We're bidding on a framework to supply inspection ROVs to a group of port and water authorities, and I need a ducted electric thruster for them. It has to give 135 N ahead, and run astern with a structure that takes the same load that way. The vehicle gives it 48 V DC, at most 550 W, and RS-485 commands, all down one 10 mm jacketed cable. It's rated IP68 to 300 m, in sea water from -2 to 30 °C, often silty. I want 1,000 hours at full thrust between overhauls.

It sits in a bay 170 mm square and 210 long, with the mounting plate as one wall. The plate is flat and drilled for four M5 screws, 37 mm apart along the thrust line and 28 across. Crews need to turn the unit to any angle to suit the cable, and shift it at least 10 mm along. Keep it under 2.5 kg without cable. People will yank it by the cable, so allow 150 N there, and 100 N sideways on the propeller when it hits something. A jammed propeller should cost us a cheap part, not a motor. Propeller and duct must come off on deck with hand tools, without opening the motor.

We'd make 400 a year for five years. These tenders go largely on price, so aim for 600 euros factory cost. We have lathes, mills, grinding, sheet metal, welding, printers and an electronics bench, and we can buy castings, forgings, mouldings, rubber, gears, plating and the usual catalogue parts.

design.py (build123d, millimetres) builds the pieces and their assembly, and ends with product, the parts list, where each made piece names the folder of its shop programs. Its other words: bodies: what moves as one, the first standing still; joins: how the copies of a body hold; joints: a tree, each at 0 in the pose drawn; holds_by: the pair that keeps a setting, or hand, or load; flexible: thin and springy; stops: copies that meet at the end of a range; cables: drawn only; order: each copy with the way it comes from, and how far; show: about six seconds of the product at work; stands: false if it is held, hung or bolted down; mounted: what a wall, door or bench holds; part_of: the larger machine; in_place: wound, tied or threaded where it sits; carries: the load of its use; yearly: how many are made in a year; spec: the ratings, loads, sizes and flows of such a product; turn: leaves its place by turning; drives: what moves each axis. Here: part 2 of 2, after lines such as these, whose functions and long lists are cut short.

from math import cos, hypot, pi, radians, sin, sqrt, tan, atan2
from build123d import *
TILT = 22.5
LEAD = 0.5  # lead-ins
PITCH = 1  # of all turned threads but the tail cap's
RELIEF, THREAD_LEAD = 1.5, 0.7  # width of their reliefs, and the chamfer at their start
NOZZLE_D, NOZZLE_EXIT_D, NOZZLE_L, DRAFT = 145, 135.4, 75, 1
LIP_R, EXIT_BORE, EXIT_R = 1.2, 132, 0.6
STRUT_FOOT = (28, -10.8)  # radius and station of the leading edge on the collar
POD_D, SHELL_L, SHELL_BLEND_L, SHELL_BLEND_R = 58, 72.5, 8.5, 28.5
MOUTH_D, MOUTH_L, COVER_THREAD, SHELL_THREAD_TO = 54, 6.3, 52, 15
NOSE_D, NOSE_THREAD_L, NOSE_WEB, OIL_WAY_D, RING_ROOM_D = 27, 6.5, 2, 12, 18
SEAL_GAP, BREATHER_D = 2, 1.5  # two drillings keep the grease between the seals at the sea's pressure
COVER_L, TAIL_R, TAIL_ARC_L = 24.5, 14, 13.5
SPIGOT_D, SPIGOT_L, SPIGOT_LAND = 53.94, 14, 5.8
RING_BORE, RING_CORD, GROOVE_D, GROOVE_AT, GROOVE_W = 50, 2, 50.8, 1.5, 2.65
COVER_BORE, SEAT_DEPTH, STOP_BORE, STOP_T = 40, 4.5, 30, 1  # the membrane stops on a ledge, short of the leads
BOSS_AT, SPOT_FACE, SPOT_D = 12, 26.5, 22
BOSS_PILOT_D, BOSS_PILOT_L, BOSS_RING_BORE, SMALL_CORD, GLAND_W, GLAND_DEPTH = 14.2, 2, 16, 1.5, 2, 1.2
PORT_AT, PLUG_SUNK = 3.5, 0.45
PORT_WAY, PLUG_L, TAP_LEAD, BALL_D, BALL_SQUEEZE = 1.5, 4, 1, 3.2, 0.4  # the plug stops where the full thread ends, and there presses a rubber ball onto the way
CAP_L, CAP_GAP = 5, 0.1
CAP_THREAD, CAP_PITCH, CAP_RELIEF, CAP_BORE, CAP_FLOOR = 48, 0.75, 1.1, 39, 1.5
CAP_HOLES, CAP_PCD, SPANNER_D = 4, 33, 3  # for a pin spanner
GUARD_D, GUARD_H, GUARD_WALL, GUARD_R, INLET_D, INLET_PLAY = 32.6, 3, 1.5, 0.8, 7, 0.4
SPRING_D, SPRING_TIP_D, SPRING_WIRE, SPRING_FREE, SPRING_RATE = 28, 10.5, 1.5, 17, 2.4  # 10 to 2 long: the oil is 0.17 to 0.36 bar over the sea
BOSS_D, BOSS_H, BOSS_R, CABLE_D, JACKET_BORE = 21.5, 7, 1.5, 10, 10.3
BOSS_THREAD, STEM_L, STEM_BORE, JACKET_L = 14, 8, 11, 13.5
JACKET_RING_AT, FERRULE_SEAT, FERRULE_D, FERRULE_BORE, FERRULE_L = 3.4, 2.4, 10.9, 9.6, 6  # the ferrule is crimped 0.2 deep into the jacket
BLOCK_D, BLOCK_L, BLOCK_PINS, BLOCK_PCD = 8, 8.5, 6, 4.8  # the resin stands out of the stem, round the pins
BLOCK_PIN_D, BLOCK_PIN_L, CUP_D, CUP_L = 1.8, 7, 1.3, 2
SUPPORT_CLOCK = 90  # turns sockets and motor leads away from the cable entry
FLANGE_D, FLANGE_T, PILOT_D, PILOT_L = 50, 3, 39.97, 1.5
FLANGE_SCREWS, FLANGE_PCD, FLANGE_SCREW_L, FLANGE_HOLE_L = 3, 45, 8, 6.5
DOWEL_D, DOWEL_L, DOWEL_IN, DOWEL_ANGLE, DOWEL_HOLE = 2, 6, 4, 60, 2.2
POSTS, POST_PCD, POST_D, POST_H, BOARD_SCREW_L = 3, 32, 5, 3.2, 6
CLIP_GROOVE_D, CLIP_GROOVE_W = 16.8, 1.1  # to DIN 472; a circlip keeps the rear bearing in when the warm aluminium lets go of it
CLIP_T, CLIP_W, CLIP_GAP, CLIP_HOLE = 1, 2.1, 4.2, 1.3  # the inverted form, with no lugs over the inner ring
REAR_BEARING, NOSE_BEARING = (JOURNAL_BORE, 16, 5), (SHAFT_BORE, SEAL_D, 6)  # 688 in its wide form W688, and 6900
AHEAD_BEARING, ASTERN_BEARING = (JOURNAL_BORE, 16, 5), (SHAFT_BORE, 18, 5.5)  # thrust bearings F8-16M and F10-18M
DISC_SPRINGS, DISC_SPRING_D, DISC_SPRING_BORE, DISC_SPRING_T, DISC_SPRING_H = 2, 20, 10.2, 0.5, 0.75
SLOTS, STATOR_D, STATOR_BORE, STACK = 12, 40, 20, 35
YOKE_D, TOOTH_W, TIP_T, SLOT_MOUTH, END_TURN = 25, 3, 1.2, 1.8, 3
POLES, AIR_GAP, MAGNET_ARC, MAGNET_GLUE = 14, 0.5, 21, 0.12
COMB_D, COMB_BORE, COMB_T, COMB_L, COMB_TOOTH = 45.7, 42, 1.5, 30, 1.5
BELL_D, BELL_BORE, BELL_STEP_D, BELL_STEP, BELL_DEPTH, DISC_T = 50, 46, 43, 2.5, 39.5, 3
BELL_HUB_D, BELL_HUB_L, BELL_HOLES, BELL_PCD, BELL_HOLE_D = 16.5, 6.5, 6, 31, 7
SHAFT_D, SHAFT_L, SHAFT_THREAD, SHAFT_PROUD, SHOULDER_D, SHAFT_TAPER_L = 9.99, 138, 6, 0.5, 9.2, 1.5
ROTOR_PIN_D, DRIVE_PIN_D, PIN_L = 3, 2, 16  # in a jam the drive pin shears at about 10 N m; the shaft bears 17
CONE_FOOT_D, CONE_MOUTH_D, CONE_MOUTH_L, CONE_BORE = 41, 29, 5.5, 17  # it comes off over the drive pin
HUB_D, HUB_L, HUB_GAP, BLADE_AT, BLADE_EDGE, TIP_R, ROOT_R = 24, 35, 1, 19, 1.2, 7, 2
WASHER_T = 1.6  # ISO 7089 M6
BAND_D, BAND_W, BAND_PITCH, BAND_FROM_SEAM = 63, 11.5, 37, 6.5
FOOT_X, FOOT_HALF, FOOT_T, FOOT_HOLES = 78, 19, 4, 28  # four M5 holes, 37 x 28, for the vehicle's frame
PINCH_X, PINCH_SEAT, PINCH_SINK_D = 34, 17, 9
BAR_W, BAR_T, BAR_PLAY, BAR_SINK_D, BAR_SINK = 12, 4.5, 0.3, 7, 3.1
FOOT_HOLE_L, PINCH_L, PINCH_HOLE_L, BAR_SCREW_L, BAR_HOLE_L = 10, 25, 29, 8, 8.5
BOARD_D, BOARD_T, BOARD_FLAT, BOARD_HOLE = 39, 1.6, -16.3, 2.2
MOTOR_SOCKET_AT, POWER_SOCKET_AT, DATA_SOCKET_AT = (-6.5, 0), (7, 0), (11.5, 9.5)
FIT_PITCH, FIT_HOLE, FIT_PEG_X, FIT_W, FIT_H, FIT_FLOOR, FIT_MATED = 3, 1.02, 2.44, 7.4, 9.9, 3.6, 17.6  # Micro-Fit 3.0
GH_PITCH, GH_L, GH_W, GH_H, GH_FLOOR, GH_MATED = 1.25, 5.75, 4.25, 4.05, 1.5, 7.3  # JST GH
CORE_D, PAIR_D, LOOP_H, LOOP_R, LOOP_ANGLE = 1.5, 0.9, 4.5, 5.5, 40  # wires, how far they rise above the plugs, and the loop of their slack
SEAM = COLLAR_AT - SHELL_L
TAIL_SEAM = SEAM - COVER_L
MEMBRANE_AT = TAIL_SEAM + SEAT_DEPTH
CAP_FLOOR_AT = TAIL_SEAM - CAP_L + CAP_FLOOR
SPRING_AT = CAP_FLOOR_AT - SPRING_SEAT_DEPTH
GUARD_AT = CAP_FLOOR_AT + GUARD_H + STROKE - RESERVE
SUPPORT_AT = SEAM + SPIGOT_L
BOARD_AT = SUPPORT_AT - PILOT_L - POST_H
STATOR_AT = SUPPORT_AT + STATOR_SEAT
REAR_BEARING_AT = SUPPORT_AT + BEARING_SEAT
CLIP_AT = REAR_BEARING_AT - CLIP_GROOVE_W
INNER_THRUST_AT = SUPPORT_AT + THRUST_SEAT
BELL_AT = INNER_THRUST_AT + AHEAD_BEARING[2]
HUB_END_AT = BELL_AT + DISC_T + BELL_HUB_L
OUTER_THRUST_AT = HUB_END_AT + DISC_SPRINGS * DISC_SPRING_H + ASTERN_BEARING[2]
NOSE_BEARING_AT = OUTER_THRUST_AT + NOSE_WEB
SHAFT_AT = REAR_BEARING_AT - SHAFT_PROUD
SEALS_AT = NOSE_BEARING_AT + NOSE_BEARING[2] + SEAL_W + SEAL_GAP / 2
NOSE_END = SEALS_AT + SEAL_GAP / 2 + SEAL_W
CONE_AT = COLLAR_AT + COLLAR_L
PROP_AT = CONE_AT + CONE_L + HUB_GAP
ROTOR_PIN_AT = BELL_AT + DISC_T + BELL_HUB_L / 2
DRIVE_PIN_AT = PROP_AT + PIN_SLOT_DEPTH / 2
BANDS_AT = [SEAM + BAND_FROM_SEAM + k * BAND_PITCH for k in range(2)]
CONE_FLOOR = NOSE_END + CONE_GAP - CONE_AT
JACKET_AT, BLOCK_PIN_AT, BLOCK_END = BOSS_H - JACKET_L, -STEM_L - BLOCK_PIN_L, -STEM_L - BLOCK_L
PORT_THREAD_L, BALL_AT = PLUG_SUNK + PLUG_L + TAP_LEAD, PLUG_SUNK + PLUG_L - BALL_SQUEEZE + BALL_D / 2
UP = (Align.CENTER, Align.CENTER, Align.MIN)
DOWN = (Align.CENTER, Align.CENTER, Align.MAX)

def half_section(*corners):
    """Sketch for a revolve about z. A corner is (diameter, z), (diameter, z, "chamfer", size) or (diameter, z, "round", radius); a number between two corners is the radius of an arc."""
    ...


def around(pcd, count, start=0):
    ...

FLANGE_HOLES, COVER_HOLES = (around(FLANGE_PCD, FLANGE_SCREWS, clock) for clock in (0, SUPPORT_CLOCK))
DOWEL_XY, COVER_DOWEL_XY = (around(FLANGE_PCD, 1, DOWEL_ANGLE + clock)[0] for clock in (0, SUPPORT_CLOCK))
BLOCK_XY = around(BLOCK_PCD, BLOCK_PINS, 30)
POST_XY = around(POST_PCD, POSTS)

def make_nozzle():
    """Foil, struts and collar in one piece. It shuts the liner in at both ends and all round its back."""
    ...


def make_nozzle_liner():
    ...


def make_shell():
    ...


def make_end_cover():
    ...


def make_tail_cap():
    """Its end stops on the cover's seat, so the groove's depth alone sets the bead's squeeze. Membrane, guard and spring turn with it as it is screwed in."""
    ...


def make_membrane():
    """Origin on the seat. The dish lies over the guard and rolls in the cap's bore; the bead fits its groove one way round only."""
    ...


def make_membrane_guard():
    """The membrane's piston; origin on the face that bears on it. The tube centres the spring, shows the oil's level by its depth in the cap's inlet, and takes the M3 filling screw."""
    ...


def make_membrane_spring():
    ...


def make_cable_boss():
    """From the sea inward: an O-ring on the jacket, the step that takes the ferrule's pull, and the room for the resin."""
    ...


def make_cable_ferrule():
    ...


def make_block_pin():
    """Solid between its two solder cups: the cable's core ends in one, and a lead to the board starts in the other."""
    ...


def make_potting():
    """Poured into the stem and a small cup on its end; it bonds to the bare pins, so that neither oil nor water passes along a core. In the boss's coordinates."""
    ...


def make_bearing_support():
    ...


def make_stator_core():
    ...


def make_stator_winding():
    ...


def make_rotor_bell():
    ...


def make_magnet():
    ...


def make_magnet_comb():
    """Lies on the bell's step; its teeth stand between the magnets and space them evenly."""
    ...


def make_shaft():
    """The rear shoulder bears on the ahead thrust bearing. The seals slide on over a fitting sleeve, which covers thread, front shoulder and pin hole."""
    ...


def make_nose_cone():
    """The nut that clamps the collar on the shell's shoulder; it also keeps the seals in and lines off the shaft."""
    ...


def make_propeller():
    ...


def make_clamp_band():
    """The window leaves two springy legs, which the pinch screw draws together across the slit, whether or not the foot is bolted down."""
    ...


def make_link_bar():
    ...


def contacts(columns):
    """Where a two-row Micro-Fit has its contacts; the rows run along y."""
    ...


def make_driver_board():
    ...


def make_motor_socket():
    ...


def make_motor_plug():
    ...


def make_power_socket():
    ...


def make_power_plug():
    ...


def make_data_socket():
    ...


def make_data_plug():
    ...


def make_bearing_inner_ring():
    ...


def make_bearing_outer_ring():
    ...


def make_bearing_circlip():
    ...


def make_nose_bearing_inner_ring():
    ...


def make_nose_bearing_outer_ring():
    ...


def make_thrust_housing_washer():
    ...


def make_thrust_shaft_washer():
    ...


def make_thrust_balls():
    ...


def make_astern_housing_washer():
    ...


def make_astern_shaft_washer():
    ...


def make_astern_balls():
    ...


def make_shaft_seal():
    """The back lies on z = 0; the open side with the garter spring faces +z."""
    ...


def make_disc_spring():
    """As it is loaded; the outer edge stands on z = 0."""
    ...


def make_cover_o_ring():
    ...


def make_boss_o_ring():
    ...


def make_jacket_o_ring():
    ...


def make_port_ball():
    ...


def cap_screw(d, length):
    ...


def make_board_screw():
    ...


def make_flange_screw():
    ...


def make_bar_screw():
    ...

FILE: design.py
def make_pinch_screw():
    return cap_screw(4, PINCH_L)


def make_oil_plug():
    with BuildPart() as plug:
        revolve(half_section((0, -PLUG_L), (4, -PLUG_L, "chamfer", 0.48), (4, 0), (0, 0)), Axis.Z)
        with BuildSketch():
            RegularPolygon(1, 6, major_radius=False)
        extrude(amount=-1.56, mode=Mode.SUBTRACT)
    return plug.part


def spring_pin(d, length):
    """ISO 8752, as it sits in its drilled hole; the slot faces -y."""
    wall = 0.2 * d
    with BuildPart() as pin:
        Cylinder(d / 2, length, align=DOWN)
        chamfer(pin.edges().filter_by(GeomType.CIRCLE), wall, wall / 2)
        Hole(d / 2 - wall)
        Box(0.12 * d, d, length, align=(Align.CENTER, Align.MAX, Align.MAX), mode=Mode.SUBTRACT)
    return pin.part


def make_support_dowel():
    return spring_pin(DOWEL_D, DOWEL_L)


def make_rotor_pin():
    return spring_pin(ROTOR_PIN_D, PIN_L)


def make_drive_pin():
    return spring_pin(DRIVE_PIN_D, PIN_L)


def make_propeller_washer():
    with BuildPart() as washer:
        Cylinder(6, WASHER_T, align=UP)
        Hole(3.2)
    return washer.part


def make_propeller_nut():
    with BuildPart() as nut:
        with BuildSketch():
            RegularPolygon(5, 6, major_radius=False)
        extrude(amount=5.2)
        revolve(half_section((0, 0), (10, 0), (11.6, 0.62), (11.6, 4.58), (10, 5.2), (0, 5.2)), Axis.Z, mode=Mode.INTERSECT)
        revolve(half_section((0, 5.2), (9.4, 5.2), (9.4, 7, "round", 0.7), (0, 7)), Axis.Z)
        Hole(SHAFT_THREAD / 2)
    return nut.part


# Placing
AXIS = Vector(cos(radians(TILT)), 0, sin(radians(TILT)))
POD = Location(Plane(origin=(0, 0, (NOZZLE_D / 2 - LIP_R) * AXIS.X - LIP_R * AXIS.Z + LIP_R), x_dir=(0, -1, 0), z_dir=AXIS))
FLIP, OUTWARD = Rot(180, 0, 0), Rot(0, 90, 0)


def at(station, x=0, y=0):
    return POD * Pos(x, y, station)


def spot(place, x=0, y=0, z=0):
    return list((place * Pos(x, y, z)).position)


def way(place, x=0, y=0, z=0):
    return list((place * Pos(x, y, z)).position - place.position)


BOSS = at(SEAM - BOSS_AT, SPOT_FACE) * OUTWARD
PORTS = [at(SEAM - PORT_AT, 0, side * POD_D / 2) * Rot(-90 * side, 0, 0) for side in (-1, 1)]
CLOCKED = POD * Rot(0, 0, SUPPORT_CLOCK)
SUPPORT, STATOR_PLACE, BOARD = CLOCKED * Pos(0, 0, SUPPORT_AT), CLOCKED * Pos(0, 0, STATOR_AT), CLOCKED * Pos(0, 0, BOARD_AT) * FLIP
MOTOR_SOCKET, POWER_SOCKET, DATA_SOCKET = (BOARD * Pos(*xy, BOARD_T) for xy in (MOTOR_SOCKET_AT, POWER_SOCKET_AT, DATA_SOCKET_AT))
AHEAD, ASTERN = at(INNER_THRUST_AT), at(OUTER_THRUST_AT) * FLIP
BAR = at(sum(BANDS_AT) / 2, FOOT_X) * OUTWARD

if __name__ == "__main__":
    band, magnet = make_clamp_band(), make_magnet()
    assembly = Compound(children=[
        at(SEAM) * make_end_cover(),  # End cover-1
        at(SEAM) * make_shell(),  # Shell-1
        at(TAIL_SEAM) * make_tail_cap(),  # Tail cap-1
        at(0) * make_nozzle(),  # Nozzle-1
        at(0) * make_nozzle_liner(),  # Nozzle liner-1
        at(CONE_AT) * make_nose_cone(),  # Nose cone-1
        at(MEMBRANE_AT) * make_membrane(),  # Membrane-1
        at(GUARD_AT) * make_membrane_guard(),  # Membrane guard-1
        at(SPRING_AT) * make_membrane_spring(),  # Membrane spring-1
        BOSS * make_cable_boss(),  # Cable boss-1
        BOSS * Pos(0, 0, JACKET_RING_AT + GLAND_W / 2) * make_jacket_o_ring(),  # Jacket O-ring-1
        BOSS * Pos(0, 0, FERRULE_SEAT) * make_cable_ferrule(),  # Cable ferrule-1
        *[BOSS * Pos(x, y, BLOCK_PIN_AT) * make_block_pin() for x, y in BLOCK_XY],  # Block pin
        BOSS * make_potting(),  # Potting-1
        BOSS * Pos(0, 0, -GLAND_DEPTH / 2) * make_boss_o_ring(),  # Boss O-ring-1
        at(SEAM + GROOVE_AT + GROOVE_W / 2) * make_cover_o_ring(),  # Cover O-ring-1
        *[port * Pos(0, 0, -PLUG_SUNK) * make_oil_plug() for port in PORTS],  # Oil plug
        *[port * Pos(0, 0, -BALL_AT) * make_port_ball() for port in PORTS],  # Port ball
        SUPPORT * make_bearing_support(),  # Bearing support-1
        SUPPORT * Pos(*DOWEL_XY, DOWEL_L - DOWEL_IN) * make_support_dowel(),  # Support dowel-1
        *[SUPPORT * Pos(x, y, FLANGE_T) * make_flange_screw() for x, y in FLANGE_HOLES],  # Flange screw
        at(REAR_BEARING_AT) * make_bearing_outer_ring(),  # Bearing outer ring-1
        at(REAR_BEARING_AT) * make_bearing_inner_ring(),  # Bearing inner ring-1
        at(CLIP_AT) * make_bearing_circlip(),  # Bearing circlip-1
        at(NOSE_BEARING_AT) * make_nose_bearing_outer_ring(),  # Nose bearing outer ring-1
        at(NOSE_BEARING_AT) * make_nose_bearing_inner_ring(),  # Nose bearing inner ring-1
        AHEAD * make_thrust_housing_washer(),  # Thrust housing washer-1
        AHEAD * Pos(0, 0, AHEAD_BEARING[2] / 2) * make_thrust_balls(),  # Thrust balls-1
        AHEAD * Pos(0, 0, AHEAD_BEARING[2]) * FLIP * make_thrust_shaft_washer(),  # Thrust shaft washer-1
        ASTERN * make_astern_housing_washer(),  # Astern housing washer-1
        ASTERN * Pos(0, 0, ASTERN_BEARING[2] / 2) * make_astern_balls(),  # Astern balls-1
        ASTERN * Pos(0, 0, ASTERN_BEARING[2]) * FLIP * make_astern_shaft_washer(),  # Astern shaft washer-1
        at(HUB_END_AT + DISC_SPRING_H) * FLIP * make_disc_spring(),  # Disc spring-1
        at(HUB_END_AT + DISC_SPRING_H) * make_disc_spring(),  # Disc spring-2
        at(SEALS_AT - SEAL_GAP / 2) * FLIP * make_shaft_seal(),  # Shaft seal-1
        at(SEALS_AT + SEAL_GAP / 2) * make_shaft_seal(),  # Shaft seal-2
        STATOR_PLACE * make_stator_core(),  # Stator core-1
        STATOR_PLACE * make_stator_winding(),  # Stator winding-1
        at(BELL_AT) * make_rotor_bell(),  # Rotor bell-1
        at(BELL_AT - BELL_STEP) * make_magnet_comb(),  # Magnet comb-1
        *[at(BELL_AT - BELL_STEP - COMB_T - STACK) * Rot(0, 0, k * 360 / POLES) * magnet for k in range(POLES)],  # Magnet
        at(SHAFT_AT) * make_shaft(),  # Shaft-1
        at(ROTOR_PIN_AT, PIN_L / 2) * OUTWARD * make_rotor_pin(),  # Rotor pin-1
        at(DRIVE_PIN_AT, PIN_L / 2) * OUTWARD * make_drive_pin(),  # Drive pin-1
        at(PROP_AT) * make_propeller(),  # Propeller-1
        at(PROP_AT + HUB_L) * make_propeller_washer(),  # Propeller washer-1
        at(PROP_AT + HUB_L + WASHER_T) * make_propeller_nut(),  # Propeller nut-1
        BOARD * make_driver_board(),  # Driver board-1
        *[BOARD * Pos(x, y, BOARD_T) * make_board_screw() for x, y in POST_XY],  # Board screw
        MOTOR_SOCKET * make_motor_socket(),  # Motor socket-1
        MOTOR_SOCKET * make_motor_plug(),  # Motor plug-1
        POWER_SOCKET * make_power_socket(),  # Power socket-1
        POWER_SOCKET * make_power_plug(),  # Power plug-1
        DATA_SOCKET * make_data_socket(),  # Data socket-1
        DATA_SOCKET * make_data_plug(),  # Data plug-1
        *[at(station) * band for station in BANDS_AT],  # Clamp band
        *[at(station, PINCH_X, -PINCH_SEAT) * Rot(90, 0, 0) * make_pinch_screw() for station in BANDS_AT],  # Pinch screw
        BAR * make_link_bar(),  # Link bar-1
        *[BAR * Pos(side * BAND_PITCH / 2, 0, -BAR_SINK) * make_bar_screw() for side in (-1, 1)],  # Bar screw
    ])


def copies(name, count):
    return [f"{name}-{k + 1}" for k in range(count)]


def thread(male, d, z0, z1, pitch=PITCH):
    return {"male": male, "d": d, "pitch": pitch, "from": [0, 0, z0], "to": [0, 0, z1]}


def put(names, direction, travel):
    return {"put": [names] if isinstance(names, str) else names, "from": direction, "travel": travel}


def wire(d, finish, *points, frame=POD):
    """Points as (x, y, station, direction), in the pod's coordinates or in another frame."""
    return {"d": d, "finish": finish, "through": [["pod", spot(frame, x, y, z), way(frame, *heading)] for x, y, z, heading in points]}


FORE, AFT, OUT = way(POD, z=1), way(POD, z=-1), way(POD, x=1)
PLUG_BACK = BOARD_AT - BOARD_T - FIT_MATED
LOOP_AT = PLUG_BACK - LOOP_H
IN, FORWARD, BACKWARD = (-1, 0, 0), (0, 0, 1), (0, 0, -1)
CORES = [(y, SEAM - BOSS_AT - x) for x, y in BLOCK_XY]  # across and along the pod
CORE_COLOURS = ["black plastic", "black plastic", "green plastic", "white plastic", "red plastic", "red plastic"]
CORE_SIZES = [CORE_D, CORE_D, PAIR_D, PAIR_D, CORE_D, CORE_D]
LEADS_X = BOARD_FLAT - 1
SETTING = [BOSS_D / 2 - BOSS_AT - BAND_FROM_SEAM + BAND_W / 2, STRUT_FOOT[1] - BANDS_AT[1] - BAND_W / 2]  # from the cable boss to the struts


def motor_lead(x, y, finish):
    """Bows out and comes back over the plug from the side, which leaves slack to draw the plug."""
    side = 1 if x < 0 else -1
    x, lane, column = x + MOTOR_SOCKET_AT[0], 0.53 * (y + side * 4.5), (side * y / 2 - 11.5, side * 13 + y / 2)
    over = (x - column[0], y - column[1], 0)
    near, far = [(column[0] + over[0] * t, column[1] + over[1] * t, LOOP_AT, over) for t in (LOOP_H / hypot(*over), 1 - LOOP_H / hypot(*over))]
    return wire(CORE_D, finish, (LEADS_X, lane, STATOR_AT - END_TURN - 0.2, BACKWARD), (LEADS_X, lane, BOARD_AT - BOARD_T, BACKWARD), (*column, PLUG_BACK, BACKWARD), near, far,
                (x, y, PLUG_BACK, FORWARD), (x, y, PLUG_BACK + 2, FORWARD), frame=CLOCKED)


def cable_core(k):
    """From the jacket's end into the outer cup of its pin."""
    y, z = CORES[k]
    return wire(CORE_SIZES[k], CORE_COLOURS[k], (SPOT_FACE + JACKET_AT, y, z, IN), (SPOT_FACE - STEM_L, y, z, IN))


def lead(k, *points):
    """From the inner cup of its pin."""
    y, z = CORES[k]
    return wire(CORE_SIZES[k], CORE_COLOURS[k], (SPOT_FACE + BLOCK_PIN_AT, y, z, IN), (SPOT_FACE + BLOCK_END, y, z, IN), *points)


def power_lead(k, contact, level):
    """Runs past its plug and turns back to it: long enough to be plugged in outside the cover."""
    x, y = contact[1], POWER_SOCKET_AT[0] + contact[0]
    heading = (cos(radians(LOOP_ANGLE)), -sin(radians(LOOP_ANGLE)), 0)
    top = (x - LOOP_H * heading[0], y - LOOP_H * heading[1])
    centre = (top[0] + LOOP_R * heading[1], top[1] - LOOP_R * heading[0])
    return lead(k, (centre[0], centre[1] - LOOP_R, CORES[k][1], IN), (centre[0] - LOOP_R, centre[1], LOOP_AT + level, (0, 1, 0)), (*top, LOOP_AT, heading), (x, y, PLUG_BACK, FORWARD), (x, y, PLUG_BACK + 2, FORWARD))


def data_lead(k, side):
    """Goes round the power plug."""
    x, y, back, out = DATA_SOCKET_AT[1] + side * GH_PITCH / 2, DATA_SOCKET_AT[0], BOARD_AT - BOARD_T - GH_MATED, -side * PAIR_D / 2
    return lead(k, (-5, 1.5 + out, PLUG_BACK, (-1, 0, 0.3)), (-12 + out, 8, back - 6, (0, 1, 0.1)), (-3, 16 - out, back - 5, (1, 0, 0)), (x - 4, y + 2 - out, back - 4, (1, -0.5, 0.2)), (x, y, back, FORWARD), (x, y, back + 1, FORWARD))


THRUST_N, PEAK_NM = 135, 2
STAINLESS, POLISHED = "stainless steel 316", "polished stainless steel"
RADIAL = {"bought": "BEARING 688", "finish": "ground steel"}
NOSE_RADIAL = {"bought": "BEARING 6900", "finish": "ground steel"}
THRUST = {"bought": "miniature thrust ball bearing F8-16M, 8 x 16 x 5", "material": "bearing steel 100Cr6", "finish": "ground steel"}
ASTERN_THRUST = {**THRUST, "bought": "miniature thrust ball bearing F10-18M, 10 x 18 x 5.5"}
STATOR = "wound outrunner motor stator 40 x 35, 12 slots, 48 V 550 W, 1.5 N m"
A4 = {"material": STAINLESS, "finish": "stainless steel"}
SPRING_STEEL = {"material": "spring steel", "finish": "oiled spring steel"}

product = {
    "name": "Ducted ROV thruster T100-120",
    "yearly": 400,
    "pieces": {
        "End cover": {"folder": "end_cover", "material": STAINLESS, "finish": POLISHED, "threads": [
            thread(True, COVER_THREAD, SPIGOT_LAND + RELIEF, SPIGOT_L), thread(False, CAP_THREAD, -COVER_L, SEAT_DEPTH - CAP_RELIEF - COVER_L, CAP_PITCH),
            {"male": False, "d": BOSS_THREAD, "pitch": PITCH, "from": [SPOT_FACE - BOSS_PILOT_L, 0, -BOSS_AT], "to": [SPOT_FACE - STEM_L, 0, -BOSS_AT]}]},
        "Shell": {"folder": "shell", "material": STAINLESS, "finish": POLISHED, "threads": [
            thread(False, COVER_THREAD, MOUTH_L + 1, SHELL_THREAD_TO), thread(True, NOSE_D, NOSE_END - SEAM - NOSE_THREAD_L, NOSE_END - SEAM)]},
        "Tail cap": {"folder": "tail_cap", "material": STAINLESS, "finish": POLISHED, "threads": [thread(True, CAP_THREAD, CAP_RELIEF - CAP_GAP, SEAT_DEPTH, CAP_PITCH)]},
        "Nozzle": {"folder": "nozzle", "material": "PA6-GF30", "finish": "#22262e satin plastic"},
        "Nozzle liner": {"folder": "nozzle_liner", "material": "PA6-GF30", "finish": "#22262e satin plastic"},
        "Nose cone": {"folder": "nose_cone", "material": STAINLESS, "finish": POLISHED, "threads": [thread(False, NOSE_D, CONE_MOUTH_L, CONE_FLOOR - RELIEF)]},
        "Membrane": {"folder": "membrane", "material": "rubber NBR", "finish": "black rubber"},
        "Membrane guard": {"folder": "membrane_guard", "material": "acetal (POM)", "finish": "white plastic"},
        "Cable boss": {"folder": "cable_boss", "material": STAINLESS, "finish": POLISHED, "threads": [thread(True, BOSS_THREAD, -STEM_L, -RELIEF)]},
        "Bearing support": {"folder": "bearing_support", "material": "aluminium 6061-T6", "finish": "aluminium"},
        "Rotor bell": {"folder": "rotor_bell", "material": "steel C45", "finish": "blackened steel"},
        "Magnet comb": {"folder": "magnet_comb", "material": "PA12", "finish": "white plastic"},
        "Shaft": {"folder": "shaft", "material": STAINLESS, "finish": "ground steel"},
        "Propeller": {"folder": "propeller", "material": STAINLESS, "finish": POLISHED},
        "Clamp band": {"folder": "clamp_band", "material": "aluminium 6061-T6", "finish": "anodised aluminium"},
        "Link bar": {"folder": "link_bar", "material": "aluminium 6061-T6", "finish": "anodised aluminium"},
        "Driver board": {"folder": "driver_board", "material": "FR4", "finish": "green"},
        "Stator core": {"bought": STATOR, "material": "laminated silicon steel", "finish": "steel", "grams": 135},
        "Stator winding": {"bought": STATOR, "material": "enamelled copper wire", "finish": "copper", "grams": 75},
        "Magnet": {"bought": "NdFeB arc magnet N42SH, R23 x R20.5 x 35, 21 degrees", "material": "neodymium", "finish": "nickel", "grams": 5.2},
        "Bearing outer ring": RADIAL,
        "Bearing inner ring": RADIAL,
        "Bearing circlip": {"bought": f"inverted bore circlip JV {REAR_BEARING[1]} x {CLIP_T}, groove {CLIP_GROOVE_D} x {CLIP_GROOVE_W}", **SPRING_STEEL, "grams": 0.6, "flexible": True},
        "Nose bearing outer ring": NOSE_RADIAL,
        "Nose bearing inner ring": NOSE_RADIAL,
        "Thrust housing washer": {**THRUST, "grams": 1.7},
        "Thrust balls": {**THRUST, "grams": 0.8},
        "Thrust shaft washer": {**THRUST, "grams": 1.7},
        "Astern housing washer": {**ASTERN_THRUST, "grams": 2.2},
        "Astern balls": {**ASTERN_THRUST, "grams": 0.9},
        "Astern shaft washer": {**ASTERN_THRUST, "grams": 2.2},
        "Disc spring": {"bought": f"disc spring DIN 2093 C, {DISC_SPRING_D} x {DISC_SPRING_BORE} x {DISC_SPRING_T}, 254 N", **SPRING_STEEL, "grams": 0.91, "flexible": True},
        "Membrane spring": {"bought": f"conical compression spring {SPRING_D} x {SPRING_TIP_D}, wire {SPRING_WIRE}, free length {SPRING_FREE}, {SPRING_RATE} N/mm, nests flat, stainless 316", **A4, "grams": 3.5},
        "Shaft seal": {"bought": "rotary shaft seal 10 x 22 x 7, type A, FKM, stainless spring", "material": "rubber FKM", "finish": "brown rubber", "grams": 4.6},
        "Cover O-ring": {"bought": f"ORING {RING_BORE}x{RING_CORD}", "material": "rubber NBR"},
        "Boss O-ring": {"bought": f"ORING {BOSS_RING_BORE}x{SMALL_CORD}", "material": "rubber NBR"},
        "Jacket O-ring": {"bought": f"ORING {CABLE_D}x{SMALL_CORD}", "material": "rubber NBR"},
        "Cable ferrule": {"bought": f"crimp ferrule for {CABLE_D} mm cable, {FERRULE_L} long, stainless", **A4, "grams": 1},
        "Block pin": {"bought": f"solid feed-through terminal pin {BLOCK_PIN_D} x {BLOCK_PIN_L}, a solder cup at each end, 13 A", "material": "brass, gold plated", "finish": "gold", "grams": 0.1},
        "Port ball": {"bought": "nitrile sealing ball 3.2 mm", "material": "rubber NBR", "finish": "black rubber", "grams": 0.02},
        "Potting": {"bought": "polyurethane potting resin for subsea cables", "material": "polyurethane resin", "finish": "black plastic", "grams": 0.6},
        "Motor socket": {"bought": "Micro-Fit 3.0 socket 43045-0612, 6 pins, 8.5 A a pin", "material": "LCP", "finish": "black plastic", "grams": 1.2},
        "Motor plug": {"bought": "Micro-Fit 3.0 plug 43025-0600, keyed, 6 contacts, 8.5 A a contact", "material": "PA6", "finish": "black plastic", "grams": 1.2},
        "Power socket": {"bought": "Micro-Fit 3.0 socket 43045-0412, 4 pins, 8.5 A a pin", "material": "LCP", "finish": "black plastic", "grams": 0.9},
        "Power plug": {"bought": "Micro-Fit 3.0 plug 43025-0400, keyed, 4 contacts, 8.5 A a contact", "material": "PA6", "finish": "black plastic", "grams": 0.9},
        "Data socket": {"bought": "JST GH socket BM02B-GHS-TBT, 2 pins", "material": "PA6", "finish": "white plastic", "grams": 0.15},
        "Data plug": {"bought": "JST GH plug GHR-02V-S, keyed, 2 contacts", "material": "PA6", "finish": "white plastic", "grams": 0.1},
        "Oil plug": {"bought": f"ISO4026 M4x{PLUG_L}", **A4},
        "Board screw": {"bought": f"ISO4762 M2x{BOARD_SCREW_L}", **A4},
        "Flange screw": {"bought": f"ISO4762 M2.5x{FLANGE_SCREW_L}", **A4},
        "Bar screw": {"bought": f"ISO4762 M3x{BAR_SCREW_L}", **A4},
        "Pinch screw": {"bought": f"ISO4762 M4x{PINCH_L}", **A4},
        "Support dowel": {"bought": f"slotted spring pin ISO 8752 {DOWEL_D} x {DOWEL_L}, heavy duty, 2.82 kN", **SPRING_STEEL, "grams": 0.09},
        "Rotor pin": {"bought": f"slotted spring pin ISO 8752 {ROTOR_PIN_D} x {PIN_L}, heavy duty, 6.32 kN", **SPRING_STEEL, "grams": 0.528},
        "Drive pin": {"bought": f"slotted spring pin ISO 8752 {DRIVE_PIN_D} x {PIN_L}, heavy duty, stainless A4", **A4, "grams": 0.24},
        "Propeller washer": {"bought": "ISO7089 M6", **A4},
        "Propeller nut": {"bought": "ISO7040 M6", **A4},
    },
    "bodies": {
        "pod": ["End cover-1"],
        "rotor": ["Shaft-1", "Rotor bell-1", "Magnet comb-1", "Rotor pin-1", "Drive pin-1", "Propeller-1", "Propeller washer-1", "Propeller nut-1", *copies("Magnet", POLES),
                  *copies("Disc spring", DISC_SPRINGS), "Bearing inner ring-1", "Nose bearing inner ring-1", "Thrust shaft washer-1", "Astern shaft washer-1"],
        "clamp": [*copies("Clamp band", 2), *copies("Pinch screw", 2), "Link bar-1", *copies("Bar screw", 2)],
    },

    # All threads but the propeller's lock nut take medium-strength thread locker, which also keeps stainless from galling. They are tightened to, in N m:
    #   shell 25, nose cone 15 (2.7 kN, 4 MPa on the collar), tail cap 10, cable boss 5, pinch screws and propeller nut 2, bar screws 0.8, flange screws 0.4, oil plugs 0.3, board screws 0.2.
    # The clamp's screws and bores take a barrier paste instead, which keeps the sea out from between aluminium and stainless.
    "joins": [
        ["Stator core-1", "Bearing support-1", "glue"],
        ["Support dowel-1", "End cover-1", "press"],
        ["Potting-1", "Cable boss-1", "glue"],
        *[[name, "Potting-1", "glue"] for name in ("Cable ferrule-1", *copies("Block pin", BLOCK_PINS))],
        ["Nozzle-1", "Nozzle liner-1", "overmould"],
        ["Bearing outer ring-1", "Bearing support-1", "press"],
        ["Drive pin-1", "Shaft-1", "press"],
        ["Rotor pin-1", "Shaft-1", "press"],
        ["Rotor pin-1", "Rotor bell-1", "press"],
        *[[seal, "Shell-1", "press"] for seal in copies("Shaft seal", 2)],
        *[[name, "Rotor bell-1", "glue"] for name in ("Magnet comb-1", *copies("Magnet", POLES))],
        *[[f"{kind} socket-1", "Driver board-1", "solder"] for kind in ("Motor", "Power", "Data")],
        *[[f"{kind} plug-1", f"{kind} socket-1", "snap"] for kind in ("Motor", "Power", "Data")],
    ],
    "joints": [
        {"name": "propeller", "type": "hinge", "on": "pod", "moves": "rotor", "at": spot(at(NOSE_BEARING_AT)), "axis": AFT},  # positive is ahead
        {"name": "setting", "type": "turn-slide", "on": "pod", "moves": "clamp", "at": spot(at(BANDS_AT[0])), "axis": FORE,
         "range": {"slide": SETTING, "turn": [-180, 180]}, "holds_by": ["Clamp band-1", "Shell-1"]},  # both bands grip up to a slide of 15
    ],
    "stops": [{"joint": "setting.slide", "at": SETTING[0], "between": ["Clamp band-1", "Cable boss-1"]},
              {"joint": "setting.slide", "at": SETTING[1], "between": ["Clamp band-2", "Nozzle-1"]}],
    # The motor gives 0.14 N m an ampere, of which seals and oil take 0.1 N m: 135 N of thrust at 11.5 A and 2400 rpm.
    "drives": [{"joint": "propeller", "by": ["Stator core-1", "Rotor bell-1"], "rated": 1.5, "peak": PEAK_NM, "speed": 2400 * 6, "brake": False}],
    # Rails: +48 V from the vehicle (16 A fuse, contactor and stop button are there), 11.5 A rated and 15 A peak, on two red and two black thin-wall ETFE cores of
    #   0.75 mm2 each to the power plug (17 A); +12 V, 0.1 A, from the board's step-down converter to the gate drivers; +3.3 V, 0.05 A, to controller and transceiver.
    # Surges: a 5 kW diode holds the ringing at switch-on under 90 V for the bridges and capacitors (100 V); the converter lies behind 100 ohm and a second diode, under 61 V.
    #   Above 55 V the controller shorts the windings through the low sides, so that braking heats them and doesn't lift the rail.
    # Cable: polyurethane jacket. Each core ends on a block pin in the resin; a lead of the same colour runs on from there to its plug.
    # Motor: the board's three half bridges, two such leads a phase, 1.5 mm2 together, to the motor plug (17 A). It is sensorless and has no brake, encoder or fan.
    # Command and feedback: RS-485 on the white and green pair to the data plug; the bridges switch off when commands cease.
    # Sensors: shunt, bus divider and thermistor, all on the board.
    "cables": [
        {"d": CABLE_D, "finish": "black rubber", "through": [
            ["pod", spot(BOSS, z=JACKET_AT), OUT], ["pod", spot(BOSS, z=25), OUT],
            ["pod", list(Vector(spot(BOSS, z=80)) + Vector(1.5, 0, -5)), [0, -1, -0.13]], ["pod", list(Vector(spot(BOSS, z=128)) + Vector(-1, 0, -9)), [-0.1, -1, -0.05]]]},
        *[cable_core(k) for k in range(BLOCK_PINS)],
        *[power_lead(k, contact, level) for k, contact, level in zip((4, 5, 0, 1), contacts(2), (1, 2, 0, 5))],
        *[data_lead(k, side) for k, side in ((2, -1), (3, 1))],
        *[motor_lead(x, y, ("yellow plastic", "blue plastic", "orange plastic")[k % 3]) for k, (x, y) in enumerate(contacts(3))],
    ],
    "order": [
        {"put": ["End cover-1"]},
        put("Support dowel-1", FORE, 10),
        put("Cover O-ring-1", FORE, 20),
        # The cable is pushed through the boss, takes its ferrule and pins, and is drawn back to the step.
        {"group": "cable entry", "steps": [
            {"put": ["Cable boss-1"]},
            put("Jacket O-ring-1", OUT, 10),
            put("Cable ferrule-1", way(POD, x=-1), 15),
            put(copies("Block pin", BLOCK_PINS), way(POD, x=-1), 10),
            {"put": ["Potting-1"], "in_place": "poured"}]},
        put("Boss O-ring-1", OUT, 10),
        put("@cable entry", OUT, 20),  # the plugs go through the port first; boss and cable are held, and the cover is turned onto them
        {"group": "board", "steps": [{"put": ["Driver board-1"]}, put(["Motor socket-1", "Power socket-1", "Data socket-1"], AFT, 10)]},
        {"group": "stator", "steps": [
            {"put": ["Bearing support-1"]},
            put(["Bearing outer ring-1", "Bearing inner ring-1"], AFT, 15),
            put("Bearing circlip-1", AFT, 10),
            put(["Stator core-1", "Stator winding-1"], FORE, 45),
            put("@board", AFT, 10),
            put(copies("Board screw", POSTS), AFT, 10),
            put(["Motor plug-1", "Power plug-1", "Data plug-1"], AFT, 7)]},  # in the open, with the support 30 short of the cover
        put("@stator", FORE, 30),
        put(copies("Flange screw", FLANGE_SCREWS), FORE, 50),
        put(["Thrust housing washer-1", "Thrust balls-1", "Thrust shaft washer-1"], FORE, 10),
        put("Shaft-1", FORE, 50),
        {"group": "rotor", "steps": [{"put": ["Rotor bell-1"]}, put("Magnet comb-1", AFT, 40), put(copies("Magnet", POLES), AFT, 40)]},  # balanced after bonding
        put("@rotor", FORE, 140),  # the shaft guides it; a press holds it by its oil holes against the magnets' pull
        put("Rotor pin-1", OUT, 30),
        put("Disc spring-1", FORE, 90),
        put("Disc spring-2", FORE, 90),
        put(["Astern housing washer-1", "Astern balls-1", "Astern shaft washer-1"], FORE, 90),
        {"group": "shell", "steps": [
            {"put": ["Shell-1"]},
            put(["Nose bearing outer ring-1", "Nose bearing inner ring-1"], FORE, 25),
            put("Shaft seal-1", FORE, 20),  # down to the bearing; it holds the oil
            put("Shaft seal-2", FORE, 10)]},  # flush with the nose; it keeps silt off the first, and sees no pressure
        put("@shell", FORE, 160),  # then grease goes in at one breather until it comes out of the other
        {"group": "compensator", "steps": [{"put": ["Tail cap-1"]}, put("Membrane spring-1", FORE, 15), put("Membrane guard-1", FORE, 15), put("Membrane-1", FORE, 15)]},
        put("@compensator", AFT, 10),
        # An M3 screw through the inlet holds the guard as drawn while the cap is screwed in and, in a vacuum chamber, 75 ml of transformer oil go in; it comes out once the ports are shut.
        *[put(f"{name}-{k + 1}", way(port, z=1), 10) for k, port in enumerate(PORTS) for name in ("Port ball", "Oil plug")],
        put("Drive pin-1", OUT, 20),
        put("Clamp band-1", FORE, 160),
        put("Clamp band-2", FORE, 120),
        put("Link bar-1", OUT, 10),
        put(copies("Bar screw", 2), OUT, 15),
        put(copies("Pinch screw", 2), way(POD, y=-1), 40),
        {"group": "nozzle", "steps": [{"put": ["Nozzle liner-1"]}, put("Nozzle-1", AFT, 80)]},  # it is moulded round the liner
        put("@nozzle", FORE, 90),
        put("Nose cone-1", FORE, 75),
        put("Propeller-1", FORE, 60),
        put("Propeller washer-1", FORE, 25),
        put("Propeller nut-1", FORE, 25),
    ],
    "show": [{"move": {"propeller": 360}, "seconds": 1.2}, {"move": {"propeller": 1800}, "seconds": 2.4, "steady": True}, {"move": {"propeller": 720}, "seconds": 2.4}],
    "carries": [{"on": ["Propeller-1"], "newtons": THRUST_N, "way": AFT}],
    "stands": False,
    "mounted": copies("Clamp band", 2),
    "part_of": "remotely operated underwater vehicle",
    "spec": {"grams": 1950, "volts": 48, "watts": 550, "ip": 68,
             "mates": [[band, "M5"] for band in copies("Clamp band", 2)],
             "loads": [{"on": "Propeller-1", "newtons": THRUST_N, "way": FORE}, {"joint": "propeller", "newton_metres": PEAK_NM}],  # astern, and at stall
             "flows": [{"of": "oil", "bar": 0.2, "in": spot(at(MEMBRANE_AT + 2)), "out": spot(at(BELL_AT + DISC_T / 2, 0, BELL_PCD / 2)), "bore": 1},  # from the membrane to the whole motor
                       {"of": "water", "bar": 0.2, "in": spot(at(TAIL_SEAM - CAP_L + LEAD, *around(CAP_PCD, 1, 45)[0])), "out": spot(at(CAP_FLOOR_AT + 1, GUARD_D / 2)), "bore": 1.5}]},  # from the sea to the membrane
}
